A rehabilitation centre fits adults who have lost a hand below the elbow. Its wearers find two-jaw grippers clumsy for keyboards, keys, cups and bags. It needs a prototype series of a five-fingered, right-hand prosthesis, driven by two muscle signals from the forearm. The fingers must move one by one, so that the index can point. The thumb must meet the fingertips and also press on the side of the index finger.

A grip must hold without using the battery, yet a helper must be able to force it open. A knock should move a finger, not break it. One control on the forearm must stop all movement, and nothing may move during charging. Use is dry and indoors. The centre's technicians watch the drives at work and exchange a finger with hand tools.

The forearm socket ends in a 71 mm spigot with a shoulder for a 76 mm rim. Four radial M3 screws, evenly spaced, sit 7 mm beyond the shoulder. The centre can mould flats on the spigot. Battery and control electronics will ride in the forearm, but are first proved on the bench.

The maker is a small prosthetics workshop with filament and resin printers, manual and CNC machine tools, and laminating, thermoforming and silicone rooms. Outside firms cast, mould, sinter, cut sheet, cut gears, heat-treat, coat and assemble circuit boards.

| Need | Target or limit |
|---|---|
| Lift at one fingertip | 0.3 kg |
| Carry by a handle, no motor current | 1.5 kg |
| Force at any fingertip | at least 6 N |
| Fingers, open to closed | 1.5 s |
| Thumb, side to opposed | 2 s |
| Force to open a grip by hand | at most 50 N at a tip |
| Stumble onto the hand | 250 N across the knuckles |
| Length beyond the socket's shoulder | 300 mm |
| Width across the knuckles | 95 mm |
| Mass beyond the socket | 700 g |
| Supply | 7.4 V pack, 10 A |
| Yearly volume | 50 |
| Cost to make | €1,800 |

## Design

**What a fingertip asks of a knuckle**

1. *Load cases.* Each finger needs two joints to close round a cup. If one motor moves both, and the middle joint turns 1.1 times as fast as the knuckle, a force on the tip works on a longer lever than the finger itself. For the 88 mm middle finger, open, it is 88 + 1.1 × 55 ≈ 150 mm. So 6 N needs 6 × 0.15 = 0.90 N m at the knuckle, and 0.3 kg needs 2.9 × 0.15 = 0.44 N m. The straight thumb's lever is about 28 + 30 + 1.1 × 30 = 91 mm, so 6 N needs 0.55 N m.

**Holding a bag with the current off**

2. *A worm at every knuckle.* A cord on an 8 mm radius would pull 0.90 / 0.008 = 113 N for as long as the grip lasts, and would need a brake and a return spring. A 2:1 bevel pair behind a 35:1 gearmotor gives only 5.2 mN m × 35 × 0.7 × 2 × 0.95 = 0.24 N m, and runs back. A single-start worm of module 0.6 and 7 mm pitch diameter has a lead angle of 4.9°, which greased bronze on steel should hold. Two starts would make it 9.9°, which may creep.

3. *Torque and speed.*

| Axis | Needed | Given at peak | Speed |
|---|---|---|---|
| Finger | 0.90 N m | 5.2 mN m × 35 × 0.7 × 25 × 0.33 = 1.05 N m | 12,500 / 875 rpm = 86°/s |
| Thumb flexion | 0.55 N m | 2.9 mN m × 64 × 0.65 × 25 × 0.33 = 1.0 N m | 56°/s |
| Thumb rotation, tip at most about 68 mm out | 0.41 N m | 1.0 N m | 56°/s |

All axes are rated at 0.5 N m, which covers the 0.44 N m lift.

4. *Where the thrust goes.* The wheel's pitch radius is 7.53 mm, so 1.05 N m puts 139 N along the worm. A 4 × 9 × 4 thrust bearing passes it to a steel collar with an M10 × 0.5 thread. The worm floats on the motor shaft's flat, so the gearhead gives torque only. The thrust of opening goes to the upper bush, against a shoulder in the block.

5. *A way out for a locked grip.* A worm can't be pushed back. With 50 N on an open fingertip the tooth would see 50 × 0.15 / 0.00753 ≈ 1,000 N. A bought tolerance ring between wheel and hub slips at 2 N m instead, and the tooth sees 266 N.

**Four motors in a palm's width**

6. *Motors in the palm.* Finger motors of 12 mm diameter and 46 mm length stand side by side, with knuckles about 21 mm apart. The thumb's rotation motor lies across the palm below them, and the flexion motor lies inside the thumb's root. Both are 40 mm long and have no room for a lock ring; a set screw holds each in its collar.

7. *One drive, six times.* Block, collar, worm, wheel, hub and clutch are the same on every axis. The cost aim decides this: 300 alike a year share one set of fixtures. Sizing the thumb's drives separately would add a second set.

**Two joints from one motor**

8. *A crossed link bends the middle joint.* A second motor, even the 40 mm one, doesn't fit a 33 mm inner segment, and four of them would add 4 × 20 = 80 g. A steel link runs from a stud on the block to a pin in the outer segment. Over 90° at the knuckle the middle joint turns 99°. The outer segment has a fixed curve in place of a third joint.

9. *Steel where plastic would crush.* At slip, a hexagon in the plastic would take about 2 / 0.004 = 500 N at its corners. A steel lever drives the finger at the middle pivot instead, with 2 / 0.033 = 61 N. On the link's side an estimated 281 N runs between the two pivots. A bonded spring-steel plate carries it: 281 / (4 × 0.6) = 117 MPa in the strip, and 281 / (2 × 1 × 0.6) = 234 MPa at its small eye.

**Falling on a printed palm**

10. *Printed PETG shells.* Sixteen plastic shapes in moulds would load fifty hands a year with sixteen tools, and bought-in nylon powder prints cost more than the workshop's own filament. The palm frame is printed on its heel, so its layers run from wrist to knuckles. A rib and two pillars carry load past the circuit board. The back stays open: the technicians see the motors, and dry use permits it.

11. *Wrist and dome.* Four M3 screws on a 32 mm circle join the palm to a dome that fits the socket. At 0.4 N m each pulls 0.4 / (0.2 × 0.003) = 667 N. A button head alone would press the plastic with 667 / 16.4 = 41 MPa; an aluminium ring brings that to about 15. In a stumble one socket screw carries an estimated 390 N. Bosses make the dome 7 mm thick there: 390 / (3 × 7) = 19 MPa. The spigot therefore needs four flats, 62 mm across.

**Wires, supply and stopping**

12. *Six wires through the wrist.* A driver board in the palm serves all six motors, so only supply, ground and four signals cross the wrist. On the bench they run down outside the dome; on the arm they pass its 20 mm hole. A cable tie takes their pull. The finger motors' ribbons hang in slack loops; the thumb's leads run as twisted pairs.

13. *Supply.* Six stalled motors and the logic take 4.1 A at 9 V. With the step-up regulator's losses that is 41 W, plus 2.3 W for the low rails: 5.9 A at 7.4 V. A press of the forearm panel's button stops all drives at once, through the enable wire. If it had to be held for 0.7 s, a finger would turn 86 × 0.7 = 60° in that time and could trap someone. The drives start again only when the button has been let go and is then held for 0.7 s. Charging keeps them off.

**Making**

- Filament printing: frame, shells, segments, dome and small holders. Tang seats are skimmed and pivot holes reamed.
- Milling: aluminium blocks, painted with their seats masked.
- Turning: collars, hubs, pivots, bushes, and the hardened and ground worms. Wheels are turned, then their throated teeth are milled.
- Laser cutting: levers, links, side plates, tongue plates and backing ring. Journal holes are reamed.
- Silicone caps are moulded onto the outer segments, keyed by a neck and a cross hole.
- Bought: gearmotors with encoders, thrust bearings, tolerance rings, regulator, battery, connectors and screws.

**Assembly and service**

1. Bond side plates and cheek bushes into the forks; fit tongue plates and bushes to the capped segments.
2. Press the block's and collar's bushes, and fix the thumb's motors in their collars. Put in worm and bearing, set 0.02 mm of end play with the collar, and lock it.
3. Add a finger's motor, then wheel, hub, grease, cover and lever, then link and finger.
4. Fit the thumb to its rotation drive, and both to the frame.
5. Screw in the driver board, then the four finger modules from the back.
6. Close the palm, fit the dome, and connect the harness.

To exchange a finger, take off the palm shell, unplug its ribbon and undo two screws.

**Check against the brief**

| Target | Verdict |
|---|---|
| 0.3 kg at a fingertip | Met: 0.44 of 0.5 N m on the longest finger; the 1.05 N m peak leaves room for its own weight and friction |
| 1.5 kg by a handle | To be tested. Shared by four fingers, at most 3.7 N × 0.15 m = 0.55 N m each, under the 2 N m slip |
| 6 N at a tip | To be tested: 1.05 / 0.15 = 7 N at the weakest, the open middle finger, at peak torque and before friction in the finger's own joints |
| Fingers 1.5 s, thumb 2 s | Met without load: 90 / 86 = 1.05 s and 95 / 56 = 1.7 s |
| Opened by 50 N | Missed at the thumb's rotation once the thumb is bent in, as its tip then lies near the axis; stretched right out, it needs 2 / 0.068 = 29 N. Fingers and thumb flexion need 13 to 25 N, to be tested. No weaker clutch cures the miss: will the centre accept that a helper straightens the thumb first? |
| 250 N stumble | To be tested. The frame bears an estimated 15 MPa. The dome is closed, as a slot for a charging socket would leave it no margin there, and the charger plugs in at the forearm panel. The closed dome's margin has to be worked out |
| Thumb meets the fingertips and the index's side | Missed at the little finger, whose tip stays over 30 mm to one side of the thumb's; the rest to be tested. Laid out for the index and middle tips; ring and little are not assured. Turning the thumb further is no cure: about 10° past its 95° its fork meets its own knuckle block, still well short of the little finger. The centre must say whether the index and middle tips are enough |
| Two muscle signals, fingers one by one | Partly met: each finger has its own motor, so the index can point. Two electrodes and an amplifier lie on the bench; how two signals choose among six drives has to be worked out before any wearer tries the hand |
| A knock moves a finger | Missed sideways, to be tested in bending. The clutch yields in bending, not sideways, so each finger's seat must give that way; at what force has to be worked out, and a pinch may lose steadiness |
| Length 300 mm | Met: 270 mm |
| Width 95 mm | Met: 82 mm |
| Mass 700 g | Estimated at 525 g; 15% more would still be only 604 g. To be weighed |
| 7.4 V, 10 A | Met: 5.9 A with every motor stalled, 6.8 A when the cells are down to 6.4 V |
| Stop control, no movement on charge | Provided in the circuit, with a stop that acts on the press; to be tested |
| Socket's spigot | Met once it has its flats: 71.2 mm bore, 76 mm rim, and four 3.2 mm screw holes 7 mm beyond the shoulder |
| 50 a year | To be tested, by printing time |
| €1,800 | Not costed: parts, outside work and hours have to be added up before the series is released. Common drives, in-house prints and a bought clutch serve it |

Trade-offs accepted: about 3 mm of estimated play at a fingertip, since no spring takes it up; an open back that admits dust and water; and a finger that must find its stops again after its clutch slips.

**Fingers stiff sideways and a thumb that falls short**

Finger seats that give way sideways aren't in the model that follows yet. The test of the stop, the way two signals choose among six drives, the closed dome's margin and the centre's answer on the bent-in thumb hold up its release for any trial on a wearer; the finger seats and the centre's word on the thumb's reach can wait until the series.

design.py (build123d, millimetres) builds the pieces and their assembly, and ends with product, the parts list, where each made piece names the folder of its shop programs. Its other words: bodies: what moves as one, the first standing still; joins: how the copies of a body hold; joints: a tree, each at 0 in the pose drawn; loops: pins that close a linkage; couples: gears, screws, belts and cables; cables: drawn only; order: each copy with the way it comes from, and how far; show: about six seconds of the product at work; beside: lies by the product; yearly: how many are made in a year; spec: the ratings, loads, sizes and flows of such a product; drives: what moves each axis; tools: tool points with their payload. Part 1 of 3:

FILE: design.py
"""Five-fingered myoelectric hand on its socket dome, with the electronics that lie on the bench."""
import functools
import math
from bisect import bisect
from itertools import accumulate

from build123d import *

# ---- Worm drive, the same for all six axes. Its frame: the knuckle axis is x, the finger points along z and closes toward +y.
MODULE, TEETH, WORM_PITCH_D, PRESSURE_ANGLE = 0.6, 25, 7, 20
LEAD_ANGLE = math.degrees(math.asin(MODULE / WORM_PITCH_D))  # under 5 degrees: the worm holds the grip without current
LEAD = math.pi * MODULE / math.cos(math.radians(LEAD_ANGLE))
WHEEL_PITCH_R = MODULE * TEETH / 2 / math.cos(math.radians(LEAD_ANGLE))
CENTRES, BACKLASH = 11.03, 0.05
WORM_D, WORM_ROOT_D, WORM_Z, WORM_RAMP = WORM_PITCH_D + 2 * MODULE, WORM_PITCH_D - 2.5 * MODULE, (-4.6, 3.2), 0.8
WORM_GAP = LEAD / 2 - 2.5 * MODULE * math.tan(math.radians(PRESSURE_ANGLE))  # width of the thread's groove at its root
WORM_TOP, WORM_TAIL, SOCKET_DEPTH, SOCKET_PLAY, SOCKET_DRILL, SOCKET_DRILL_DEPTH = 5.1, -14.5, 3.3, 0.1, 1.5, 4.5
WHEEL_W, WHEEL_LIP, WHEEL_LIP_D, WHEEL_EDGE = 5, 0.5, 8.1, 0.5
HUB_D, HUB_AF, HUB_PRESS, CLUTCH_D, CLUTCH_SQUEEZE = 8, 7, 0.04, 9.5, 0.03  # a tolerance ring 8 x 9.5 between hub and wheel is the slip clutch
PIVOT_D, RUN_PLAY, PIVOT_GRIP = 4, 0.03, 16.2
HEAD_D, HEAD_H, HEAD_SLOT = 9.5, 1, (1.5, 0.4)
PIVOT_THREAD, PIVOT_PITCH, PIVOT_SCREW_L, PIVOT_TAP_DEPTH, PIVOT_DRILL_DEPTH = 2.5, 0.45, 5, 6, 8
RELIEF_D, RELIEF_W = 1.9, 1.1  # the pivot screw's thread relief
BUSH_D, BUSH_L, BUSH_PRESS, HUB_BUSH_PRESS, BUSH_OVERSIZE = 5.5, 2, 0.02, 0.03, 0.03  # pressing closes an oversize bore by 0.01 to 0.02, which leaves 0.04 to 0.05 of play
BUSH_STOP_D, BUSH_STOP_RELIEF = 4.9, 0.5  # bore and depth behind the shoulder on which the worm's upper bush takes the thrust of opening
THRUST_OD, THRUST_W, THRUST_WASHER, THRUST_Z = 9, 4, 1.1, -9.3  # thrust ball bearing F4-9M
BLOCK_W, BLOCK_BACK, BLOCK_FOOT, HOOD_R, BLOCK_ROUND = 12, -18.2, -15, 7.9, 4  # the hood covers the worm's upper bush, so the finger's heel starts a little high
EAR_R, EAR_W, EAR_BACK, CHIN = 9.5, 9.1, -6.6, 5  # the block is narrower in front, where link and lever lie beside it
TANG_Y, TANG_END, TANG_R, TANG_SCREWS_Z, TANG_THREAD, TANG_HOLE, TANG_PLATE = (-3, 1.5), -29, 2.2, (-19, -25.5), 2.5, 2.7, (8, 13, 1.5)
SLOT_W, SLOT_R, COVER_GAP = 5.1, 1.6, 0.3
SLOT_STEPS = ((-4.6, -8.9, 12), (-6.4, -7.4, 7.4), (-7.7, -5.8, 5.8))  # floor y, from z, to z
WORM_ROOM_D, WORM_ROOM_TOP, THRUST_ROOM_TOP, LEAD_IN, SEAT_EDGE = 8.6, 3.25, -5, 0.3, 0.2
LOCK_Z, LOCK_THREAD, LOCK_L = -13.2, 2, 2
COLLAR_THREAD, COLLAR_THREAD_END, COLLAR_RELIEF, PILOT_D, PILOT_TOP, BLOCK_TAP_TOP = 10, -11.7, (9.3, 0.8), 10.2, -12.2, -8.4  # M10 x 0.5
MOTOR_Z, COLLAR_Z, WAIST_D, WAIST_L, NOSE_D, NOSE_TOP, SCALLOP, SCALLOP_ANGLE = -23.5, -20.5, 9.6, 1.1, 11, -15.2, (3, 6.35, -16), 70  # spanner scallops: diameter, from the axis, top
RING_D, RING_T, RING_EDGE, RING_HOLE = 14, 2.8, 0.4, (1.5, 1.6)  # the hole for a hook spanner, diameter and depth
COLLAR_TAP_DEPTH, COLLAR_DRILL_DEPTH = 3.1, 3.9
MOTOR_LOCK_Z, MOTOR_LOCK_L = -17, 3  # a thumb motor has no room for a lock ring: a set screw in the collar grips its boss
MOTOR_D, FINGER_MOTOR, THUMB_MOTOR = 12, (46, (3.5, 28)), (40, (20, 35))  # length, and the seams' distances from the front face
MOTOR_THREAD, FINE_PITCH, NOSE_END, BOSS_D, BOSS_END, SHAFT_END, SHAFT_D, SHAFT_FLAT = 8, 0.5, -18.2, BUSH_D - 0.02, -14.9, -11.6, 2, 0.7  # the gear head's thread, pilot boss and shaft
LEVER_X, LEVER_T, LEVER_R, LEVER_EYE_R, SWIVEL_LEVER, GLUE_GAP = 4.6, 1.5, 5.7, 3.3, (15, 30), 0.1  # the swivel's lever: length, and angle in the closing sense
LINK_T, LINK_W, LINK_L, LINK_X, LINK_BOW = 1.2, 3.6, {"finger": 32.1, "thumb": 27}, -5.85, (4.2, 0.8)  # bow: from the upper eye, and how far aside
LINK_BENDS, LINK_BEND_R, LINK_CRANK = (13, 22.6), 4.8, 2.1
STUD_D, STUD_BUSH_D, STUD_BUSH_L, STUD_EYE_R = 3.5, 5, 1.4, 3.4  # the link's lower eye runs on a bushed stud of the block
PIN_D, PIN_L, PIN_EYE_R = 3.5, 1.5, 2.6  # and its upper eye on the tongue's pin
TONGUE_PIN_L, PIN_PITCH, PIN_SOCKET = 2.9, 0.6, (1.5, 1.2, 1.5)  # the socket: key, its depth, the drill's depth
BLOCK_STUD, TONGUE_PIN = (5.8, 22), (5.4, 119)  # radius, and angle from +y in the closing sense
PLATE_X, PLATE_T, PLATE_R, PLATE_W, PLATE_L = -2.45, 3, 4.2, 6, 12.5

# ---- Fingers
INNER_L, FORK_W, FORK_DEPTH, HEEL_Y, TONGUE_W, TONGUE_R, SIDE_PLAY = {"finger": 33, "thumb": 28}, 12.4, 10, -5.6, 7.6, 7.8, 0.25
TONGUE_BUSH_L = TONGUE_W / 2 - PLATE_X
CHANNEL_BACK = {"finger": -5, "thumb": -6}
CHEEK_BUSH_D, CHEEK_BUSH_L, BOND_PLAY = 8.5, (PIVOT_GRIP - FORK_W) / 2, 0.03
SIDE_PLATE_T, SIDE_PLATE_W, SIDE_PLATE_EYES, SIDE_PLATE_BLEND, SIDE_PLATE_SLOT = 0.6, 4, (5.7, 3), 3, 1.8  # eyes: their radii at the knuckle and the middle pivot
SIDE_PLATE_X = -FORK_W / 2 - GLUE_GAP - SIDE_PLATE_T
LUG_X, LUG_R, LUG_ANGLES, LUG_OPEN_Y = 6.65, 4.75, (-125, -70), 5.6  # the middle joint's back stop: a lug's outer side, inner radius, stop face and front
FINGER_RANGE, THUMB_RANGE, SWIVEL_RANGE = (-8, 82), (-8, 52), (10, 105)  # from the motor's axis
INNER_ROWS = {"finger": ((-9, 17.6, 16.2), (8, 17.6, 17), (21, 16.8, 16.4), (33, 16.4, 16), (42, 16.4, 16)),  # z, width, depth
              "thumb": ((-9, 19.6, 16.2), (7, 20, 18), (18, 19, 17.4), (28, 17.6, 16), (37, 17.6, 16))}
CHEEK_R, NECK_W, NECK_R, CAP_Z, SHOULDER_Z = 8.2, 15.2, 5.5, 13.5, 10.2
CAP_ROWS = {  # z, half width, back, pad, fullness
    "long": ((CAP_Z, 8.3, -8.6, 8.6, 3.4), (24, 8.3, -8.6, 9.4, 3.8), (34, 8, -7.2, 11.4, 3.8), (44.5, 7.2, -1.4, 15, 3.4), (50.5, 6.4, 2.8, 16.6, 3), (53.5, 5.2, 5.8, 16.4, 2.6), (55, 2.6, 9.2, 14.2, 2.2)),
    "medium": ((CAP_Z, 8.3, -8.6, 8.6, 3.4), (21, 8.3, -8.5, 9.4, 3.8), (28.5, 8, -6.8, 11.6, 3.8), (37, 7.2, -1, 15.4, 3.4), (42.5, 6.4, 3.2, 17.2, 3), (45.5, 5.2, 6.2, 17, 2.6), (47, 2.6, 9.6, 14.8, 2.2)),
    "short": ((CAP_Z, 8.2, -8.5, 8.5, 3.4), (18.5, 8.1, -8.2, 9.1, 3.8), (24, 7.7, -6.4, 10.8, 3.8), (31, 7, -1.8, 13.8, 3.4), (35.5, 6.2, 1.8, 15.2, 3), (38.5, 5, 4.8, 15, 2.6), (40, 2.5, 8, 12.8, 2.2)),
    "thumb": ((CAP_Z, 9, -8.7, 8.7, 3.2), (18, 9.2, -8.8, 8.8, 3.2), (22.5, 8.8, -8.6, 7.6, 3), (26, 7.6, -7.8, 5.6, 2.8), (28.5, 5.6, -6.4, 3, 2.5), (30, 2.6, -4.2, 0, 2.2))}
CAP_LIP = ((0, 0.15), (1.2, 0.45), (2.6, 0.2), (4, -0.9))  # the rolled rim of a cap's mouth: height, and how far it stands out
NAILS = {"long": ((33, -7.4), (53, 5.6)), "medium": ((27.5, -7), (45, 6)), "short": ((23, -6.6), (38, 4.6))}  # a flat facet between two (z, y)
CORES = {"long": (47, 8), "medium": (40, 8), "short": (33.5, 6.8), "thumb": (25, -1)}  # the core's end: z and y
CORE_ROOT, CORE_END, BEAD, CAP_KEY_D = (12.6, 12.4, 4.5), (9, 8, 3), (1.4, 3), 3.5  # width, depth, corner; the neck: depth and height
# knuckle, lean to the back, fan, twist toward the palm's middle, size, closing angle as it stands
FINGERS = {"index": ((-28.2, -1.5, 180), 5.5, -7, -4.5, "medium", 15.5), "middle": ((-7.8, -6.2, 181.5), 7.5, -3, -2, "long", 14.5),
           "ring": ((12.7, -7.1, 180.5), 7.5, 1, -0.5, "medium", 10), "little": ((33.4, -4.7, 177), 6.5, 5.5, 2, "short", 6)}

# ---- Thumb
SWIVEL_AT, SWIVEL_ANGLE = (-32, 16.1, 91), 26
THUMB_OUT, THUMB_UP, THUMB_LEAN, THUMB_TILT, THUMB_FLEX = 28.5, 33.5, 30, 8, -5
SWIVEL_ROWS = ((-14, -22, -6, -8, 5, 2.2), (-11, -25.7, 3, -9.6, 9.5, 2.8), (-7, -28.2, 8, -9.8, 11.4, 3.2), (0, -32.7, 8.6, -9.6, 11.8, 3.2), (8, -37.7, 7.4, -9, 12, 3.2),
               (14, -41.8, -2, -8, 12, 3.2), (22, -43.5, -8.5, -6.8, 12.8, 3.2), (34, -44.5, -10.5, -5.4, 14.4, 3.2))  # z, outer x, inner x, back, palm side, fullness
MOTOR_SLEEVE = (16, -17, -62)  # the sleeve round the thumb's motor: diameter, from, to
DOWEL_D, DOWEL_L, DOWEL_Z, DOWEL_PRESS = 3, 12, -2.5, 0.03
DOWEL_PLUG_D, DOWEL_PLUG_L = 3.6, 8

# ---- Palm, wrist and dome
DOME_D, DOME_RIM, DOME_NECK_D = 76, 10, 44.8
DOME_WALL, DOME_TOP = 2.4, 4
WRIST_Z, WRIST_PLATE, RIM_Z = 61, 8.5, 75
WRIST_PCD, WRIST_HOLE, WRIST_PILOT = 32, 20, (23, 2)  # the hand's half of the harness plug passes the hole
WRIST_SCREW_L, WRIST_SCREW_HOLE, WRIST_INSERT = 12, 3.4, (4, 5.7, 7.2)  # the insert: diameter, length, its hole's depth
BACKING_RING = (24, 38.6, 1.5)  # bore, outside, thickness
DOME_HOLES = (3.2, 7, 12)  # diameter, z, bearing
DOME_BOSS_T, DOME_BOSS_W, DOME_BOSS_H, DOME_BOSS_END = 7, 12, 12, 26  # inside each hole: thickness with the wall, width, height, and where its slope ends
PALM_ROWS = ((WRIST_Z, -22, 22, -22, 22, 2), (72, -22, 25, -22, 22.5, 2), (80, -23.5, 29, -22, 24.5, 2.2), (90, -27, 32.8, -22, 27, 2.5), (102, -30.5, 34.6, -21, 26.5, 2.7),
             (118, -34, 36, -20, 21.5, 3), (135, -36.5, 37.7, -20, 16.5, 3.2), (152, -38, 40, -21, 14.5, 3.4), (176, -39, 42, -22, 13, 3.4))  # z, x from, x to, back, palm, fullness
PALM_WALL, SEAM_Y, SEAM_Z, SEAM_GAP, BACK_EDGE = 2, 2.8, 104, 0.2, ((-5, RIM_Z), (-8, 102), (-8, 190))
LEDGE, SIDE_SEAM, LEDGE_DEPTH = ((-9, 108), (12, 118)), ((-1, 89), (15, 112)), 0.7  # on the little finger's side the heel stands proud of the wall above, and has a seam: (y, z) to (y, z)
FLOOR_Y, FLOOR_Z, BAR_Z, BULKHEAD_Z, POST_Y, POST_D, HEEL_FLAT = (-9, 2.8), 114, 147.6, (82, 100), 7, 6.4, 25.6
RIB_X, RIB_Y, STEP_Y, STEP_Z = (-23.5, -14.7), (15, 9.4), 11, 120  # a rib and two raised cheeks carry the fingers' load past the board
FLANGE_X, FLANGE_Y, FLANGE_Z = -7, 17.6, 112  # the thumb's cheek has a flange that reaches over the board
LITTLE_WALL, BACK_CORNER_R = ((20, 76), (28.6, 92), (31.6, 100)), 8  # the inside of the thick wall on the little finger's side, as (x, z)
HEEL_WALL_Y, BULKHEAD_POCKET_X, BAR_POCKET = 17, 15, ((3, -2, 159.5), (5.4, 14, 2))  # pockets where little is borne; the second: middle of its floor, and size
SIGHT_HOLE = 2  # behind a board screw, between the ring and little fingers' motors
TIE_AT, TIE_GRIP, TIE_W, TIE_T = (27.6, -2.5, 102.6), (3.8, 1.4), 2.5, 0.9  # a cable tie holds the harness to a bar in the frame: across the bundle, and the bar's thickness
SEAT_PLAY, TANG_PLAY, BAR_T, TOP_Z, NOTCH_R, NOTCH_Z, LEAD_HOLE, LEAD_WAY = 0.2, 0.05, 4, -9.4, 13, (55, 116), 8.6, (4, 17.2)
SHELL_SCREWS, BOARD_SCREWS = ((-16, 156), (22, 155), (-27.5, 127), (30, 126)), ((-9.5, 141), (22, 141), (-9.5, 119))  # x, z
PAD_PLANE, PAD_SIZE, PAD_T = ((6, 16.7, 131), 15.5), (34, 30, 8), 1  # middle and slope; width, height, corner
DISC_D, DISC_H, DISC_WALL, DISC_FLOOR = 43, 5, 2, 1.6  # on the arm, the disc backs the wrist screws inside the socket

# ---- Boards and bench
BOARD_T = 1.6
DRIVER_X, DRIVER_Z, DRIVER_NOTCH_R = (-14.4, 31), (104.3, 147), 3.8
FINGER_SOCKETS_X, FINGER_SOCKETS_Z, THUMB_SOCKETS = (-9, 1, 11, 21), 108, ((11, 108), (21, 108))
HARNESS_HOLES = tuple((x, z) for z in (106.6, 109.2, 111.8) for x in (26.9, 29.3))
RIBBON_W, RIBBON_T = 6, 0.9
RIBBON_LOOPS = {"index": (-8, 95), "middle": (4, 96.5), "ring": (11, 99), "little": (15, 90)}  # x and z of each ribbon's lowest point
SERVICE_PADS = (-4, 106.4)
SOCKET = (8, 2.9, 4.25)  # JST SH, six poles
SOCKETS = {"battery": (8.5, 11.8, 11), "harness": (12, 5, 7), "indicator": (9.5, 4.3, 5), "amplifier": (9, 4.5, 5.5)}  # JST VH, PH, GH and ZH: no plug fits another's socket
CONTROLLER, INDICATOR_D, AMPLIFIER = (63, 34), 26, (20, 18)
ELECTRODE, ELECTRODE_R, ELECTRODE_WALL, BAR_D, BAR_L, BAR_PITCH = (32, 21, 9.5), 6, 1.6, 4.5, 13, 8.5
BATTERY, REGULATOR, HOLDER_T, HOLDER_EARS = (37, 68, 19), (15, 56, 10), 2, ((0, 24), (88, 20), (180, 24))  # ears: angle, radius
REGULATOR_HOLES = (2, 5.5, 25.5)  # diameter, x, and y each way
BATTERY_LEADS = (3, 14)  # the neck that they leave by: length, height
INDICATOR_PADS, AMPLIFIER_PADS = (10.4, 0), {"controller": (8.4, 0), "first": (-8.4, 4.2), "second": (-8.4, -4.2)}  # where the leads are soldered in
AMPLIFIER_PITCH, AMPLIFIER_LEAD = 1.7, {"OUT2": 4, "GND": 2, "+3V3": 1, "OUT1": 3}  # the pads in their order, and the pole of the controller's socket that each is wired to
AMPLIFIER_EARS = (4.4, 9.8, 1.8)  # width, from the middle, hole
POWER_PINS = (3.96, 1.7)  # JST VH: pitch, hole
CONTROLLER_SOCKETS = {"battery": (25.5, -9.5), "harness": (-23.5, -8), "indicator": (25, 3), "amplifier": (25, 12)}
REGULATOR_PADS = ((7.5, -8), (7.5, -13))  # plus and minus: the regulator's leads are soldered in

BOTTOM = (Align.CENTER, Align.CENTER, Align.MIN)


# ---- Sculpted bodies
def section(z, x0, x1, y0, y1, n):
    """A full oval at height z. n: 2 is an ellipse, 4 is nearly square."""
    edges = []
    for side in (1, -1):
        turns = [k * math.pi / 400 for k in range(401)]
        fine = [Vector((x0 + x1) / 2 + side * (x1 - x0) / 2 * (math.sin(t) ** (2 / n) if 0 < k < 400 else 0),
                       (y0 + y1) / 2 + (y1 - y0) / 2 * math.copysign(abs(math.cos(t)) ** (2 / n), math.cos(t)), z) for k, t in enumerate(turns)]
        run = [0, *accumulate((b - a).length for a, b in zip(fine, fine[1:]))]
        spots = [(bisect(run, s := run[-1] * k / 12) - 1, s) for k in range(1, 12)]
        points = [fine[0], *(fine[i] + (fine[i + 1] - fine[i]) * ((s - run[i]) / (run[i + 1] - run[i])) for i, s in spots), fine[-1]]
        edges.append(Edge.make_spline(points, [Vector(way * side * run[-1] / 12, 0, 0) for way in (1, -1)], parameters=list(range(13)), scale=False))
    return Wire(edges)


@functools.cache
def body(rows, count=14):
    """A smooth solid along z through rows (z, x0, x1, y0, y1, n), lofted at even steps so that it doesn't bulge."""
    steps = [math.hypot(b[0] - a[0], max(abs(v - u) for u, v in zip(a[1:5], b[1:5]))) for a, b in zip(rows, rows[1:])]
    rates = [[(v - u) / h for u, v in zip(a, b)] for a, b, h in zip(rows, rows[1:], steps)]
    slopes = [rates[0], *([2 * p * q / (p + q) if p * q > 0 else 0 for p, q in zip(a, b)] for a, b in zip(rates, rates[1:])), rates[-1]]
    wires = []
    for i in range(count):
        s, k = i * sum(steps) / (count - 1), 0
        while k < len(steps) - 1 and s > steps[k]:
            s, k = s - steps[k], k + 1
        t, h = s / steps[k], steps[k]
        wires.append(section(*((1 + 2 * t) * (1 - t) ** 2 * a + t * (1 - t) ** 2 * h * p + t * t * (3 - 2 * t) * b + t * t * (t - 1) * h * q
                               for a, b, p, q in zip(rows[k], rows[k + 1], slopes[k], slopes[k + 1]))))
    return Solid.make_loft(wires)


def box(x, y, z):
    """A block between two values on each axis."""
    return Solid.make_box(x[1] - x[0], y[1] - y[0], z[1] - z[0], Plane((x[0], y[0], z[0])))


def rod(d, start, end):
    way = Vector(end) - Vector(start)
    return Solid.make_cylinder(d / 2, way.length, Plane(start, z_dir=way))


def both(size):
    return -size / 2, size / 2


def polar(radius, angle):
    """(y, z) in a drive's frame, the angle counted from +y in the closing sense."""
    return radius * math.cos(math.radians(angle)), -radius * math.sin(math.radians(angle))


def turned(points):
    """A solid of revolution about z through (radius, z) points."""
    with BuildPart() as part:
        with BuildSketch(Plane.XZ):
            Polygon(*points, align=None)
        revolve(axis=Axis.Z)
    return part.part


def ring(inner, outer, start, end):
    return turned([(inner / 2, start), (outer / 2, start), (outer / 2, end), (inner / 2, end)])


# ---- Where the drives and links stand
DIGITS = (*FINGERS, "thumb")
AXES = (*DIGITS, "swivel")
SWIVEL = Pos(SWIVEL_AT) * Rot(0, 0, -SWIVEL_ANGLE)
SWIVEL_DRIVE = Rot(0, -90, 0)
THUMB_DRIVE = Rot(-THUMB_TILT, 0, 0) * Pos(-THUMB_OUT, 0, THUMB_UP) * Rot(0, -THUMB_LEAN, 0) * Rot(0, 0, -90)
DRIVE = {**{n: Pos(at) * Rot(lean, fan, twist) for n, (at, lean, fan, twist, *_) in FINGERS.items()}, "thumb": SWIVEL * THUMB_DRIVE, "swivel": Pos(SWIVEL_AT) * SWIVEL_DRIVE}
FLEX = {**{n: f[5] for n, f in FINGERS.items()}, "thumb": THUMB_FLEX, "swivel": SWIVEL_ANGLE}
INNER = {n: DRIVE[n] * Rot(-FLEX[n], 0, 0) for n in AXES}
MOTOR = {n: DRIVE[n] * Pos(0, -CENTRES, 0) for n in AXES}
WORM = {n: MOTOR[n] * Rot(0, 0, -TEETH * FLEX[n]) for n in AXES}
ACROSS = Rot(0, 90, 0)  # lays a round piece along a knuckle's axis
ALONG = Plane((0, 0, 0), x_dir=(0, 0, 1), z_dir=(1, 0, 0)).location  # the same, with the piece's x up the finger
LEVER = {n: INNER[n] * Rot(-SWIVEL_LEVER[1] * (n == "swivel"), 0, 0) * ALONG for n in AXES}
DOWEL_AT = Rot(0, 0, -SWIVEL_LEVER[1]) * Pos(-SWIVEL_LEVER[0], 0, DOWEL_Z)
MOTOR_LOCK_AT = Rot(0, 0, SCALLOP_ANGLE + 45) * Pos(0, 0, MOTOR_LOCK_Z) * ACROSS


def linkage(kind, flex):
    """The middle joint's angle, and the link's place in the inner segment, at this knuckle angle."""
    length = INNER_L[kind]
    ay, az = polar(BLOCK_STUD[0], BLOCK_STUD[1] - flex)
    span = math.hypot(ay, az - length)
    pin = math.degrees(math.atan2(length - az, ay) + math.acos((span ** 2 + TONGUE_PIN[0] ** 2 - LINK_L[kind] ** 2) / (2 * span * TONGUE_PIN[0])))
    by, bz = polar(TONGUE_PIN[0], pin)
    return pin - TONGUE_PIN[1], Plane((LINK_X, ay, az), x_dir=(0, by - ay, length + bz - az), z_dir=(1, 0, 0)).location


KIND = {n: "finger" if n in FINGERS else "thumb" for n in DIGITS}
MIDDLE = {n: INNER[n] * Pos(0, 0, INNER_L[KIND[n]]) for n in DIGITS}
OUTER = {n: MIDDLE[n] * Rot(-linkage(KIND[n], FLEX[n])[0], 0, 0) for n in DIGITS}
LINK = {n: INNER[n] * linkage(KIND[n], FLEX[n])[1] for n in DIGITS}
PIVOTS = [*INNER.values(), *MIDDLE.values()]


# ---- Drive pieces
HOOD_SLOPE = math.degrees(math.asin((EAR_R - HOOD_R) / -(BLOCK_BACK + HOOD_R)))  # an open finger that is pushed back by this much lands on the hood
HOOD_TOP = Vector(BLOCK_BACK + HOOD_R, 0) + Vector(polar(HOOD_R, -90 - HOOD_SLOPE))
EAR_TOP = Vector(polar(EAR_R, -90 - HOOD_SLOPE))


def block_outline():
    """The knuckle block from the side: hood over the worm, round ear over the wheel, and the tang that is screwed to the palm."""
    ear_foot = polar(EAR_R, math.degrees(math.atan2(-BLOCK_FOOT, CHIN) - math.acos(EAR_R / math.hypot(CHIN, BLOCK_FOOT))))
    with BuildSketch() as sketch:
        with BuildLine():
            Polyline((BLOCK_BACK, 0), (BLOCK_BACK, BLOCK_FOOT), (TANG_Y[0], BLOCK_FOOT), (TANG_Y[0], TANG_END), (TANG_Y[1], TANG_END), (TANG_Y[1], BLOCK_FOOT), (CHIN, BLOCK_FOOT), ear_foot)
            RadiusArc(ear_foot, EAR_TOP, -EAR_R)
            Line(EAR_TOP, HOOD_TOP)
            RadiusArc(HOOD_TOP, (BLOCK_BACK, 0), -HOOD_R)
        make_face()
        fillet([v for v in sketch.vertices() if math.isclose(v.Y, BLOCK_FOOT) and BLOCK_BACK + 1 < v.X < CHIN - 1], TANG_R)
    return sketch.sketch


def hood():
    """The rounding of the block's back and top, which runs straight out over the ear."""
    beyond, below = EAR_TOP + (EAR_TOP - HOOD_TOP) * 1.5, TANG_END - 1
    with BuildPart() as part:
        with BuildSketch(Plane.YZ):
            with BuildLine():
                Polyline((BLOCK_BACK, 0), (BLOCK_BACK, below), (beyond.X, below), beyond, HOOD_TOP)
                RadiusArc(HOOD_TOP, (BLOCK_BACK, 0), -HOOD_R)
            make_face()
        extrude(amount=BLOCK_W / 2, both=True)
        fillet([e for face in part.faces().filter_by(Axis.X) for e in face.edges() if (e @ 0.5).Z > below + 1 and (e @ 0.5).Y < beyond.X - 1], BLOCK_ROUND)
    return part.part


def make_knuckle_block():
    pilot, pocket, seat_top = PILOT_D / 2, (COLLAR_THREAD - FINE_PITCH) / 2, WORM_ROOM_TOP + BUSH_L
    with BuildPart() as part:
        add(hood())
        extrude(Plane.YZ * block_outline(), BLOCK_W, both=True, mode=Mode.INTERSECT)
        for side in (1, -1):
            add(box(sorted((side * EAR_W / 2, side * BLOCK_W)), (EAR_BACK, 20), (-40, 20)), mode=Mode.SUBTRACT)
        with Locations((0, -CENTRES, 0)):
            add(turned([(0, BLOCK_FOOT), (pilot + SEAT_EDGE, BLOCK_FOOT), (pilot, BLOCK_FOOT + SEAT_EDGE), (pilot, PILOT_TOP), (COLLAR_THREAD / 2, PILOT_TOP), (COLLAR_THREAD / 2, BLOCK_TAP_TOP),
                        (pocket, BLOCK_TAP_TOP), (pocket, THRUST_ROOM_TOP), (WORM_ROOM_D / 2, THRUST_ROOM_TOP), (WORM_ROOM_D / 2, WORM_ROOM_TOP), (BUSH_D / 2, WORM_ROOM_TOP),
                        (BUSH_D / 2, seat_top), (BUSH_STOP_D / 2, seat_top), (BUSH_STOP_D / 2, seat_top + BUSH_STOP_RELIEF), (0, seat_top + BUSH_STOP_RELIEF)]), mode=Mode.SUBTRACT)
        for floor, start, end in SLOT_STEPS:
            with BuildSketch(Plane.XZ.offset(-floor)):
                with Locations((0, (start + end) / 2)):
                    RectangleRounded(SLOT_W, end - start, SLOT_R)
            extrude(amount=floor - EAR_R - 1, mode=Mode.SUBTRACT)
        for side, seat in ((1, CLUTCH_D), (-1, BUSH_D)):
            with Locations(Plane((side * EAR_W / 2, 0, 0), z_dir=(side, 0, 0))):
                CounterSinkHole(seat / 2, seat / 2 + SEAT_EDGE, EAR_W / 2, 90)
        add(rod(STUD_D, (-BLOCK_W / 2, *polar(*BLOCK_STUD)), (-EAR_W / 2, *polar(*BLOCK_STUD))))
        add(rod(LOCK_THREAD, (0, BLOCK_BACK, LOCK_Z), (0, -CENTRES, LOCK_Z)), mode=Mode.SUBTRACT)
        add([rod(TANG_THREAD, (0, TANG_Y[0], z), (0, TANG_Y[1], z)) for z in TANG_SCREWS_Z], mode=Mode.SUBTRACT)
    return part.part


def make_gear_cover():
    """It shuts the slot over the greased wheel, bedded in sealant. Its x and y are the block's y and z."""
    (floor, start, _), width, room = SLOT_STEPS[0], SLOT_W - GLUE_GAP, WHEEL_PITCH_R + MODULE + COVER_GAP
    with BuildPart() as part:
        with BuildSketch():
            add(block_outline())
            with Locations((floor + GLUE_GAP / 2, start + GLUE_GAP / 2)):
                Rectangle(30, 30, align=Align.MIN, mode=Mode.INTERSECT)
            SlotCenterPoint((-10, -10), (0, 0), 2 * room, mode=Mode.SUBTRACT)
        extrude(amount=width / 2, both=True)
        chamfer(part.faces().sort_by(Axis.Y)[0].edges().filter_by(Axis.X), 1)
    return part.part


def make_lock_ring():
    """A jam nut on the gear head's nose, which sets the ribbon's side."""
    with BuildPart() as part:
        Cylinder(RING_D / 2, RING_T, align=BOTTOM)
        chamfer(part.edges().filter_by(GeomType.CIRCLE), RING_EDGE)
        Hole(MOTOR_THREAD / 2)
        add(rod(RING_HOLE[0], (0, RING_D / 2 - RING_HOLE[1], RING_T / 2), (0, RING_D, RING_T / 2)), mode=Mode.SUBTRACT)
    return part.part


def make_motor_collar():
    """Its thread takes the worm's thrust and sets its end play. One reamed bore holds the worm's lower bush and the gear head's boss in line."""
    foot, thread_r, pilot, core, bore = COLLAR_Z, COLLAR_THREAD / 2, (PILOT_D - RUN_PLAY) / 2, (MOTOR_THREAD - FINE_PITCH) / 2, BUSH_D / 2
    relief, relief_end = COLLAR_RELIEF[0] / 2, COLLAR_THREAD_END - COLLAR_RELIEF[1]
    with BuildPart() as part:
        add(turned([(MOTOR_THREAD / 2, foot), (WAIST_D / 2, foot), (WAIST_D / 2, foot + WAIST_L), (NOSE_D / 2, foot + WAIST_L), (NOSE_D / 2, NOSE_TOP), (pilot, NOSE_TOP), (pilot, relief_end),
                    (relief, relief_end), (relief, COLLAR_THREAD_END), (thread_r, COLLAR_THREAD_END), (thread_r, THRUST_Z - LEAD_IN), (thread_r - LEAD_IN, THRUST_Z), (bore + SEAT_EDGE, THRUST_Z),
                    (bore, THRUST_Z - SEAT_EDGE), (bore, foot + COLLAR_DRILL_DEPTH), (core, foot + COLLAR_DRILL_DEPTH), (core, foot + COLLAR_TAP_DEPTH), (MOTOR_THREAD / 2, foot + COLLAR_TAP_DEPTH)]))
        with Locations((0, 0, foot)), PolarLocations(SCALLOP[1], 4, SCALLOP_ANGLE):
            Cylinder(SCALLOP[0] / 2, SCALLOP[2] - foot, align=BOTTOM, mode=Mode.SUBTRACT)
        with Locations(MOTOR_LOCK_AT):
            Cylinder(LOCK_THREAD / 2, NOSE_D, align=BOTTOM, mode=Mode.SUBTRACT)
    return part.part


def shaft_section(play=0.0):
    with BuildSketch() as sketch:
        Circle((SHAFT_D + play) / 2)
        split(bisect_by=Plane.YZ.offset(SHAFT_FLAT + play / 2), keep=Keep.BOTTOM)
    return sketch.sketch


def worm_profile():
    """(radius, z) of the worm's blank, from the tail up."""
    neck, tip, journal, shoulder = WORM_ROOT_D / 2 - 0.05, WORM_D / 2, (PIVOT_D - RUN_PLAY) / 2, THRUST_Z + THRUST_W
    return [(journal - LEAD_IN, WORM_TAIL), (journal, WORM_TAIL + LEAD_IN), (journal, shoulder), (neck, shoulder), (neck, WORM_Z[0]),
            (tip, WORM_Z[0] + WORM_RAMP), (tip, WORM_Z[1] - WORM_RAMP), (neck, WORM_Z[1]), (journal, WORM_Z[1]), (journal, WORM_TOP - LEAD_IN), (journal - LEAD_IN, WORM_TOP)]


def make_worm():
    root, out = WORM_ROOT_D / 2, WORM_D / 2 + 0.1
    mouth = WORM_GAP / 2 + (out - root) * math.tan(math.radians(PRESSURE_ANGLE))
    with BuildPart() as groove:
        with BuildSketch(Plane.XZ):
            Polygon((root, -WORM_GAP / 2), (out, -mouth), (out, mouth), (root, WORM_GAP / 2), align=None)
        sweep(path=Edge.make_helix(LEAD, LEAD, root), is_frenet=True)
    with BuildPart() as part:
        add(turned([(0, WORM_TAIL), *worm_profile(), (0, WORM_TOP)]), rotation=(0, 0, 45))
        for turn in range(-4, 2):
            add(Pos(0, 0, (turn + 0.25) * LEAD) * groove.part, mode=Mode.SUBTRACT)
        extrude(Pos(0, 0, WORM_TAIL) * shaft_section(SOCKET_PLAY), SOCKET_DEPTH, mode=Mode.SUBTRACT)  # it floats on the shaft's flat, so the gear head gives torque only
        add(rod(SOCKET_DRILL, (0, 0, WORM_TAIL), (0, 0, WORM_TAIL + SOCKET_DRILL_DEPTH)), mode=Mode.SUBTRACT)
    return part.part


def wheel_flank(offset, reach, side):
    """The point of a tooth that the worm's flank touches, offset from the wheel's middle plane and reach from the worm's axis. The gap lies on -x."""
    radius, lean, rise = math.hypot(offset, reach), math.tan(math.radians(PRESSURE_ANGLE)), LEAD / (2 * math.pi)
    along = side * (LEAD / 4 + BACKLASH / 2 - (radius - WORM_PITCH_D / 2) * lean) - rise * math.atan2(offset, reach)
    contact = (CENTRES - WHEEL_PITCH_R - reach) / (rise * offset / radius ** 2 - side * lean * reach / radius)
    return Vector(reach - CENTRES, contact).rotate(Axis.Z, math.degrees((contact - along) / WHEEL_PITCH_R))


def tooth_gap():
    """One gap of the wheel. Its floor and flanks wrap round the worm, so that the teeth bear along a line across the whole face."""
    with BuildPart() as gap:
        for offset in (k * (WHEEL_W + 0.2) / 6 for k in range(-3, 4)):
            tip, floor = (math.sqrt(r ** 2 - offset ** 2) for r in (WORM_D / 2, WORM_D / 2 + MODULE / 4))
            mouth = CENTRES - WHEEL_PITCH_R - MODULE
            flanks = [[wheel_flank(offset, reach, side) for reach in (tip, (tip + mouth) / 2, mouth)] for side in (1, -1)]
            roots = [flank[0].normalized() * (CENTRES - floor) for flank in flanks]
            with BuildSketch(Plane.XY.offset(offset)):
                with BuildLine():
                    for flank in flanks:
                        ThreePointArc(*flank)
                    Polyline(flanks[0][0], *roots, flanks[1][0])
                    Line(flanks[0][2], flanks[1][2])
                make_face()
        loft()
    return gap.part


def make_worm_wheel():
    """A throated wheel. A lip at the bottom of its bore stops the clutch ring."""
    with BuildPart() as part:
        Cylinder(WHEEL_PITCH_R + MODULE, WHEEL_W)
        chamfer(part.edges().filter_by(GeomType.CIRCLE), WHEEL_EDGE)
        gap = tooth_gap()
        with PolarLocations(0, TEETH):
            add(gap, mode=Mode.SUBTRACT)
        with Locations((0, 0, WHEEL_W / 2)):
            CounterBoreHole(WHEEL_LIP_D / 2, CLUTCH_D / 2, WHEEL_W - WHEEL_LIP)
    return part.part


def make_knuckle_hub():
    """The wheel's hollow shaft. It runs in the hub bush and on the pivot sleeve, and the lever is pressed on its hexagon."""
    radius, end = (HUB_D - RUN_PLAY) / 2, LEVER_X + LEVER_T
    with BuildPart() as part:
        add(turned([(PIVOT_D / 2, -WHEEL_W / 2), (radius - LEAD_IN, -WHEEL_W / 2), (radius, LEAD_IN - WHEEL_W / 2), (radius, end), (PIVOT_D / 2, end)]), rotation=(0, 0, 30))
        with BuildSketch(Plane.XY.offset(LEVER_X)):
            Circle(HUB_D)
            RegularPolygon((HUB_AF + HUB_PRESS) / 2, 6, major_radius=False, mode=Mode.SUBTRACT)
        extrude(amount=LEVER_T, mode=Mode.SUBTRACT)
    return part.part


def lever_outline(length, more=0.0):
    slope = math.degrees(math.asin((LEVER_R - LEVER_EYE_R) / length))
    hub, eye = ([Vector(x, 0) + Vector(polar(r + more, angle)) for angle in (90 - slope, back, slope - 90)] for x, r, back in ((0, LEVER_R, 180), (length, LEVER_EYE_R, 0)))
    with BuildSketch() as sketch:
        with BuildLine():
            ThreePointArc(*hub)
            ThreePointArc(*eye)
            Line(hub[0], eye[0])
            Line(hub[2], eye[2])
        make_face()
    return sketch.sketch


def lever(length, eye):
    with BuildPart() as part:
        with BuildSketch():
            add(lever_outline(length))
            RegularPolygon(HUB_AF / 2, 6, major_radius=False, mode=Mode.SUBTRACT)
            with Locations((length, 0)):
                Circle(eye / 2, mode=Mode.SUBTRACT)
        extrude(amount=LEVER_T, dir=(0, 0, 1))
    return part.part


def make_drive_lever():
    """It drives the finger by the middle pivot's sleeve."""
    return lever(INNER_L["finger"], PIVOT_D)


def make_thumb_lever():
    return lever(INNER_L["thumb"], PIVOT_D)


def make_swivel_lever():
    """It drives the thumb's root by a dowel."""
    return lever(SWIVEL_LEVER[0], DOWEL_D + RUN_PLAY)


def side_plate_outline(more=0.0):
    length = INNER_L["finger"]
    with BuildSketch() as sketch:
        Rectangle(length, SIDE_PLATE_W + 2 * more, align=(Align.MIN, Align.CENTER))
        for x, radius in zip((0, length), SIDE_PLATE_EYES):
            with Locations((x, 0)):
                Circle(radius + more)
        fillet([v for v in sketch.vertices() if 0 < v.X < length], SIDE_PLATE_BLEND - more)
    return sketch.sketch


def make_side_plate():
    """It ties a finger's two pivots together on the link's side, as the lever does on the other. It is bonded into the cheek with epoxy, round the cheek's bush."""
    with BuildPart() as part:
        extrude(side_plate_outline(), SIDE_PLATE_T, dir=(0, 0, 1))
        Hole(CHEEK_BUSH_D / 2)
        with Locations((INNER_L["finger"], 0)):
            Hole(PIVOT_D / 2)
    return part.part


def link_outline(length):
    """It bows round the middle pivot."""
    with BuildSketch() as sketch:
        with BuildLine():
            FilletPolyline((0, 0), (length - LINK_BOW[0], LINK_BOW[1]), (length, 0), radius=6)
            offset(amount=LINK_W / 2)
        make_face()
        Circle(STUD_EYE_R)
        with Locations((length, 0)):
            Circle(PIN_EYE_R)
    return sketch.sketch


def coupling_link(length):
    """Cranked from beside the block into the tongue."""
    low, high = LINK_T / 2, LINK_T / 2 + LINK_CRANK
    with BuildPart() as part:
        with BuildSketch(Plane.XZ):
            with BuildLine():
                FilletPolyline((-5, low), (LINK_BENDS[0], low), (LINK_BENDS[1], high), (length + 5, high), radius=LINK_BEND_R + LINK_T / 2)
                offset(amount=LINK_T / 2)
            make_face()
        extrude(amount=5, both=True)
        extrude(link_outline(length), 10, both=True, mode=Mode.INTERSECT)
        Hole(STUD_BUSH_D / 2)
        with Locations((length, 0)):
            Hole(PIN_D / 2)
    return part.part


def make_link():
    return coupling_link(LINK_L["finger"])


def make_thumb_link():
    return coupling_link(LINK_L["thumb"])


def make_tongue_pin():
    """A headless screw, M3.5, with a plain journal. It goes through the link into the tongue plate, up to its thread's run-out, and thread locker holds it there."""
    run, (key, key_depth, drill_depth) = (PIN_D - RUN_PLAY) / 2, PIN_SOCKET
    with BuildPart() as part:
        add(turned([(0, -TONGUE_PIN_L), (run - LEAD_IN, -TONGUE_PIN_L), (PIN_D / 2, LEAD_IN - TONGUE_PIN_L), (PIN_D / 2, 0), (run, 0), (run, PIN_L),
                    (key / 2, PIN_L), (key / 2, PIN_L - drill_depth), (0, PIN_L - drill_depth)]))
        with BuildSketch(Plane.XY.offset(PIN_L)):
            RegularPolygon((key + RUN_PLAY) / 2, 6, major_radius=False)
        extrude(amount=-key_depth, mode=Mode.SUBTRACT)
    return part.part


def make_tongue_plate():
    """It carries the link's force from the tongue's pin to the middle pivot, which the plastic alone wouldn't bear. Its x and y are the tongue's y and z."""
    with BuildPart() as part:
        with BuildSketch():
            Circle(PLATE_R)
            SlotCenterPoint(Vector(polar(*TONGUE_PIN)) / 2, polar(*TONGUE_PIN), 2 * PIN_EYE_R)
            RectangleRounded(PLATE_W, PLATE_L, 1, align=(Align.CENTER, Align.MIN))
            Circle(BUSH_D / 2, mode=Mode.SUBTRACT)
            with Locations(polar(*TONGUE_PIN)):
                Circle(PIN_D / 2, mode=Mode.SUBTRACT)
        extrude(amount=PLATE_T)
    return part.part


def make_tang_plate():
    """It spreads the pull of a tang's two screws, so that the plastic under it bears 14 MPa."""
    with BuildPart() as part:
        with BuildSketch():
            RectangleRounded(*TANG_PLATE[:2], 2)
            with GridLocations(0, TANG_SCREWS_Z[0] - TANG_SCREWS_Z[1], 1, 2):
                Circle(TANG_HOLE / 2, mode=Mode.SUBTRACT)
        extrude(amount=TANG_PLATE[2])
    return part.part


BUSHES = {"small": (PIVOT_D + BUSH_OVERSIZE, BUSH_D + BUSH_PRESS, BUSH_L), "hub": (HUB_D + BUSH_OVERSIZE, CLUTCH_D + HUB_BUSH_PRESS, BUSH_L),  # bore, outside, length
          "tongue": (PIVOT_D + BUSH_OVERSIZE, BUSH_D + BUSH_PRESS, TONGUE_BUSH_L), "stud": (STUD_D + BOND_PLAY, STUD_BUSH_D - RUN_PLAY, STUD_BUSH_L),
          "cheek": (PIVOT_D, CHEEK_BUSH_D - BOND_PLAY, CHEEK_BUSH_L)}


def bush(bore, outside, length):
    with BuildPart() as part:
        Cylinder(outside / 2, length, align=BOTTOM)
        chamfer(part.edges().filter_by(GeomType.CIRCLE).sort_by(Axis.Z)[-1], 0.2)
        Hole(bore / 2)
    return part.part


def make_bush():
    return bush(*BUSHES["small"])


def make_hub_bush():
    return bush(*BUSHES["hub"])


def make_tongue_bush():
    """Pressed through tongue and plate, it holds them in line while the glue sets, and is the middle joint's bearing."""
    return bush(*BUSHES["tongue"])


def make_stud_bush():
    """Bonded on the block's stud. Both of the link's journals are bronze, on which its stainless eyes don't gall."""
    return bush(*BUSHES["stud"])


def make_cheek_bush():
    """Bonded into each cheek of a knuckle's fork, under the pivot's head. On a finger's link side it also carries the side plate."""
    return bush(*BUSHES["cheek"])


def slotted_head():
    with BuildPart() as part:
        Cylinder(HEAD_D / 2, HEAD_H, align=BOTTOM)
        chamfer(part.edges().filter_by(GeomType.CIRCLE).sort_by(Axis.Z)[-1], 0.4)
        with Locations((0, 0, HEAD_H - HEAD_SLOT[1])):
            Box(HEAD_D + 1, HEAD_SLOT[0], HEAD_H, align=BOTTOM, mode=Mode.SUBTRACT)
    return part.part


def make_pivot_sleeve():
    radius, core = (PIVOT_D - RUN_PLAY) / 2, (PIVOT_THREAD - PIVOT_PITCH) / 2
    with BuildPart() as part:
        add(slotted_head())
        add(turned([(0, 0), (radius, 0), (radius, LEAD_IN - PIVOT_GRIP), (radius - LEAD_IN, -PIVOT_GRIP), (PIVOT_THREAD / 2, -PIVOT_GRIP), (PIVOT_THREAD / 2, PIVOT_TAP_DEPTH - PIVOT_GRIP),
                    (core, PIVOT_TAP_DEPTH - PIVOT_GRIP), (core, PIVOT_DRILL_DEPTH - PIVOT_GRIP), (0, PIVOT_DRILL_DEPTH - PIVOT_GRIP)]))
    return part.part


def make_pivot_screw():
    with BuildPart() as part:
        add(slotted_head())
        add(turned([(0, 0), (RELIEF_D / 2, 0), (RELIEF_D / 2, -RELIEF_W), (PIVOT_THREAD / 2, -RELIEF_W), (PIVOT_THREAD / 2, LEAD_IN - PIVOT_SCREW_L), (PIVOT_THREAD / 2 - LEAD_IN, -PIVOT_SCREW_L), (0, -PIVOT_SCREW_L)]))
    return part.part


# ---- Finger and thumb pieces
def knuckle_room(length, turn=0):
    """What a fork gives up for the block and for a lever of this length, in the moving link's frame. Its heel has the hood's shape, and is the stop behind the open finger."""
    with BuildPart() as room:
        add(box(both(FORK_W), (HEEL_Y, 20), (-20, FORK_DEPTH)))
        with BuildSketch(Plane.XZ):
            with Locations((0, EAR_R)):
                RectangleRounded(FORK_W, 35, BLOCK_ROUND + SEAT_PLAY, align=(Align.CENTER, Align.MAX))
        extrude(amount=20)
        extrude(Rot(-turn, 0, 0) * ALONG * Pos(0, 0, FORK_W / 2) * lever_outline(length, SIDE_PLAY), LEVER_T + SIDE_PLAY, dir=(-1, 0, 0))
    return room.part


def sector(inner, outer, start, end):
    """A part of a ring about a pivot, between two radii and two angles."""
    arcs = [[polar(radius, angle) for angle in (start, (start + end) / 2, end)] for radius in (inner, outer)]
    with BuildSketch() as sketch:
        with BuildLine():
            for arc in arcs:
                ThreePointArc(*arc)
            for k in (0, 2):
                Line(arcs[0][k], arcs[1][k])
        make_face()
    return sketch.sketch


def pivot_room(bore, z=0):
    """The bore for a pivot sleeve or for its cheek bushes, with a seat for each head."""
    return [rod(bore, (-PIVOT_GRIP / 2, 0, z), (PIVOT_GRIP / 2, 0, z)), *(rod(HEAD_D + 0.5, (side * PIVOT_GRIP / 2, 0, z), (side * 40, 0, z)) for side in (1, -1))]

def inner_segment(kind, flex, closed):
    """A shell that slides over lever and link, and is pinned at both ends by the pivot sleeves."""
    length, slot = INNER_L[kind], TONGUE_W + 2 * SIDE_PLAY
    with BuildPart() as part:
        add(body(tuple((z, *both(w), *both(d), 3.6) for z, w, d in INNER_ROWS[kind]), 8))
        with BuildSketch(Plane.YZ):  # round cheeks at both ends
            with Locations((0, 0), (0, length)):
                Circle(CHEEK_R)
            Polygon((-CHEEK_R, 0), (CHEEK_R, 0), (12, length / 2), (CHEEK_R, length), (-CHEEK_R, length), (-12, length / 2), align=None)
        extrude(amount=12, both=True, mode=Mode.INTERSECT)
        add(knuckle_room(length), mode=Mode.SUBTRACT)
        with BuildSketch(Plane((0, 0, length), x_dir=(0, 1, 0), z_dir=(1, 0, 0))):  # the fork for the tongue
            Circle(TONGUE_R + 0.4)
            Polygon((-12, -3.6), (0, -3.6), (0, -9.5), (12, -9.5), (12, 12), (-12, 12), align=None)
        extrude(amount=slot / 2, both=True, mode=Mode.SUBTRACT)
        add(box((0, LEVER_X), both(2 * (LEVER_EYE_R + SIDE_PLAY)), (length - TONGUE_R, length)), mode=Mode.SUBTRACT)  # the lever's eye lies open toward the tongue
        add(rod(2 * (LEVER_EYE_R + SIDE_PLAY), (0, 0, length), (LEVER_X, 0, length)), mode=Mode.SUBTRACT)
        add([box((-slot / 2, PLATE_X + SIDE_PLAY), (-7, 5.2), (0, length)), box((-FORK_W / 2, -slot / 2), (CHANNEL_BACK[kind], 5.2), (0, length - 4))], mode=Mode.SUBTRACT)  # the link's channel
        if kind == "finger":  # the side plate goes up the channel until its small eye is in the slot, and then aside into its recess
            floor = Plane(ALONG).offset(SIDE_PLATE_X)
            extrude(floor * side_plate_outline(SIDE_PLAY), SIDE_PLATE_T + GLUE_GAP, dir=(1, 0, 0), mode=Mode.SUBTRACT)
            with BuildSketch(floor):
                SlotCenterPoint((length - SIDE_PLATE_EYES[1], 0), (length, 0), 2 * (SIDE_PLATE_EYES[1] + SIDE_PLAY))
            extrude(amount=SIDE_PLATE_SLOT, mode=Mode.SUBTRACT)
        add([*pivot_room(CHEEK_BUSH_D), *pivot_room(PIVOT_D, length)], mode=Mode.SUBTRACT)
        # The lugs' track in both cheeks. They land on its end as the heel lands on the hood
        ends = LUG_ANGLES[0] + linkage(kind, -HOOD_SLOPE)[0], LUG_ANGLES[1] + linkage(kind, closed + 3)[0]
        track = Plane.YZ * Pos(0, length) * sector(LUG_R - SIDE_PLAY, CHEEK_R + 2, *ends)
        extrude(track, LUG_X + SIDE_PLAY, both=True, mode=Mode.SUBTRACT)
        extrude(track & box(both(1), (LUG_OPEN_Y, 20), (0, 2 * length)), 12, both=True, mode=Mode.SUBTRACT)
        y, z = polar(TONGUE_PIN[0], TONGUE_PIN[1] + linkage(kind, flex)[0])  # the tongue's pin is screwed in through this hole
        add(rod(PIN_D + 0.8, (-12, y, length + z), (0, y, length + z)), mode=Mode.SUBTRACT)
    return part.part


def make_inner_segment():
    return inner_segment("finger", 11, FINGER_RANGE[1])


def make_thumb_segment():
    return inner_segment("thumb", THUMB_FLEX, THUMB_RANGE[1])


def core(size):
    """The tapered stub that a cap is cast on. The silicone fills a neck at its root and a hole through its middle, so the cap can't be pulled off."""
    (z, y), (depth, height) = CORES[size], BEAD
    with BuildPart() as part:
        for start, end, inset in ((CAP_Z, CAP_Z + height, depth), (CAP_Z + height, z, 0)):
            for level in (start, end):
                part_way = (level - CAP_Z) / (z - CAP_Z)
                width, thickness, corner = (a + (b - a) * part_way for a, b in zip(CORE_ROOT, CORE_END))
                with BuildSketch(Plane((0, y * part_way, level))):
                    RectangleRounded(width - 2 * inset, thickness - 2 * inset, corner - inset)
            loft(ruled=True)
        add(rod(CAP_KEY_D, *((side * CORE_ROOT[0], 0.6 * y, CAP_Z + 0.6 * (z - CAP_Z)) for side in (1, -1))), mode=Mode.SUBTRACT)
    return part.part


def outer_segment(size):
    wall = PLATE_X + PLATE_T + GLUE_GAP
    with BuildPart() as part:
        with BuildSketch(Plane.XY.offset(-TONGUE_R - 1)):
            RectangleRounded(NECK_W, 2 * TONGUE_R + 0.4, NECK_R)
        extrude(amount=CAP_Z + TONGUE_R + 1)
        with BuildSketch(Plane.YZ):
            Circle(TONGUE_R)
            Rectangle(2 * TONGUE_R, CAP_Z + 1, align=(Align.CENTER, Align.MIN))
        extrude(amount=NECK_W, both=True, mode=Mode.INTERSECT)
        for side in (1, -1):  # shoulders over the fork's cheeks
            with BuildSketch(Plane.YZ.offset(side * TONGUE_W / 2)):
                Circle(CHEEK_R + 0.4)
                Polygon((-12, -12), (12, -12), (12, SHOULDER_Z), (0, CHEEK_R + 0.4), (0, 0), (-12, 0), align=None)
            extrude(amount=side * NECK_W, mode=Mode.SUBTRACT)
        with BuildSketch(Plane.YZ.offset(wall)):  # the recess for plate and link
            Circle(TONGUE_R - 0.9)
            Polygon((0, 1), (-5.6, -3), (-5.6, -12), (12, -12), (12, 1), align=None)
        extrude(amount=-TONGUE_W, mode=Mode.SUBTRACT)
        for side in (1, -1):  # the back stop's lugs
            extrude(Plane.YZ.offset(side * TONGUE_W / 2) * sector(LUG_R, CHEEK_R + 1, *LUG_ANGLES), LUG_X - TONGUE_W / 2, dir=(side, 0, 0))
        add(core(size))
        add(box((PLATE_X - GLUE_GAP, wall), both(PLATE_W + 2 * GLUE_GAP), (0, PLATE_L + 0.3)), mode=Mode.SUBTRACT)
        add(rod(BUSH_D, (-NECK_W, 0, 0), (NECK_W, 0, 0)), mode=Mode.SUBTRACT)
    return part.part


def cap_body(size):
    _, half, back, pad, n = CAP_ROWS[size][0]
    with BuildPart() as part:
        add(body(tuple((z, -half, half, back, pad, n) for z, half, back, pad, n in CAP_ROWS[size]), 16))
        add(body(tuple((CAP_Z + up, -half - out, half + out, back - out, pad + out, n) for up, out in CAP_LIP), 6))
        if size in NAILS:
            (z0, y0), (z1, y1) = NAILS[size]
            split(bisect_by=Plane((0, y0, z0), z_dir=(0, z1 - z0, y0 - y1)))
    return part.part


def cap(size):
    with BuildPart() as part:
        add(cap_body(size))
        add(core(size), mode=Mode.SUBTRACT)
    return part.part


def make_long_outer_segment():
    return outer_segment("long")


def make_outer_segment():
    return outer_segment("medium")


def make_short_outer_segment():
    return outer_segment("short")


def make_thumb_tip():
    return outer_segment("thumb")


def make_long_cap():
    return cap("long")


def make_finger_cap():
    return cap("medium")


def make_short_cap():
    return cap("short")


def make_thumb_cap():
    return cap("thumb")


TANG_PLATE_AT = Pos(0, TANG_Y[1] + BAR_T, sum(TANG_SCREWS_Z) / 2) * Rot(-90, 0, 0)


def drive_room(finger):
    """The seat of one drive, in its frame: block, tang, collar and motor, and the tang's plate and screws. A finger's is laid in from the back, and its tang's seat is milled; a thumb's is slid in."""
    back, foot, end, side = -30 if finger else BLOCK_BACK - SEAT_PLAY, BLOCK_FOOT - SEAT_PLAY, TANG_END - SEAT_PLAY, TANG_PLAY if finger else SEAT_PLAY
    bores = ((RING_D + 0.6, MOTOR_Z - 0.5, BLOCK_FOOT), (MOTOR_D + 0.8, MOTOR_Z - FINGER_MOTOR[0] - 1, MOTOR_Z)) if finger else ((MOTOR_D + 0.8, COLLAR_Z - THUMB_MOTOR[0] - 0.5, 12),)
    with BuildPart() as room:
        add(box(both(BLOCK_W + 2 * SEAT_PLAY), (back, EAR_BACK + SEAT_PLAY), (foot, 12)))
        with BuildSketch(Plane.YZ):
            Polygon((-CENTRES, 12), (-CENTRES, end), (TANG_Y[1], end), (TANG_Y[1], foot - TANG_R), (TANG_Y[1] + TANG_R, foot), (CHIN + SEAT_PLAY, foot), (EAR_R + SEAT_PLAY, -2), (EAR_R + SEAT_PLAY, 12), align=None)
        extrude(amount=EAR_W / 2 + side, both=True)
        for d, low, high in bores:
            with BuildSketch(Plane((0, -CENTRES, low))):
                Circle(d / 2)
                if finger:
                    Rectangle(d, 20, align=(Align.CENTER, Align.MAX))
            extrude(amount=high - low)
        with BuildSketch(Plane(TANG_PLATE_AT)):
            RectangleRounded(TANG_PLATE[0] + 2 * SEAT_PLAY, TANG_PLATE[1] + 2 * SEAT_PLAY, 2)
        extrude(amount=25)
        add([rod(TANG_THREAD + 0.3, (0, 0, z), (0, TANG_Y[1] + BAR_T, z)) for z in TANG_SCREWS_Z])
    return room.part


def make_thumb_swivel():
    """The root of the thumb: a fork on the palm's drive, and an open-ended sleeve round the thumb's own motor. Its inside is."""
    d, start, end = MOTOR_SLEEVE
    with BuildPart() as part:
        add(body(SWIVEL_ROWS, 16))
        add(THUMB_DRIVE * Pos(0, -CENTRES, 0) * turned([(0, start), (d / 2, start), (d / 2, end + 0.6), (d / 2 - 0.6, end), (0, end)]))
        add(THUMB_DRIVE * box((-20, 20), (-40, 40), (TOP_Z, 40)), mode=Mode.SUBTRACT)
        add([THUMB_DRIVE * room for room in (drive_room(False), rod(MOTOR_D - 1, (0, -CENTRES, end - 1), (0, -CENTRES, end + 5)))], mode=Mode.SUBTRACT)
        add([SWIVEL_DRIVE * room for room in (knuckle_room(*SWIVEL_LEVER), *pivot_room(CHEEK_BUSH_D))], mode=Mode.SUBTRACT)
        # The dowel is pressed in up to a shoulder, and can be driven out from above once its plug is drilled out
        for bore, top in ((DOWEL_PLUG_D + 2 * GLUE_GAP, 0), (DOWEL_D - DOWEL_PRESS, DOWEL_L), (2, 40)):
            add(DOWEL_AT * rod(bore, (0, 0, -30), (0, 0, top)), mode=Mode.SUBTRACT)
    return part.part


def make_dowel_plug():
    """Bonded in under the swivel's dowel, it shuts the dowel in against its shoulder."""
    with BuildPart() as part:
        Cylinder(DOWEL_PLUG_D / 2, DOWEL_PLUG_L, align=BOTTOM)
        chamfer(part.edges().filter_by(GeomType.CIRCLE).sort_by(Axis.Z)[-1], LEAD_IN)
    return part.part


# ---- Palm, wrist and dome
def palm_room(wall):
    """The inside of the palm, from the wrist plate up."""
    rows = [(z, x0 + wall, x1 - wall, y0 + wall, y1 - wall, n) for z, x0, x1, y0, y1, n in PALM_ROWS]
    return body(((WRIST_Z + WRIST_PLATE, *rows[0][1:]), *rows[1:-1], (rows[-1][0] + 1, *rows[-1][1:])), 16)


def knuckle_line():
    """All that lies above the palm's top edge, which steps from knuckle to knuckle."""
    return [DRIVE[n] * box((-20 if n == "index" else -11.5, 20 if n == "little" else 11.5), (-40, 40), (TOP_Z, 30)) for n in FINGERS]


def thumb_notch(more=0.0):
    """The room in which the swivel turns."""
    with BuildPart() as room:
        with BuildSketch(Plane.XY.offset(NOTCH_Z[0] - more)):
            with Locations(SWIVEL_AT[:2]):
                Polygon((0, 0), polar(40, SWIVEL_RANGE[1] - 180), (-40, 40), (-40, 0), align=None)
            offset(amount=NOTCH_R + more)
        extrude(amount=NOTCH_Z[1] - NOTCH_Z[0] + 2 * more, dir=(0, 0, 1))
    return room.part


def insert_hole(x, z):
    return rod(3, (x, POST_Y - 4.5, z), (x, POST_Y, z))
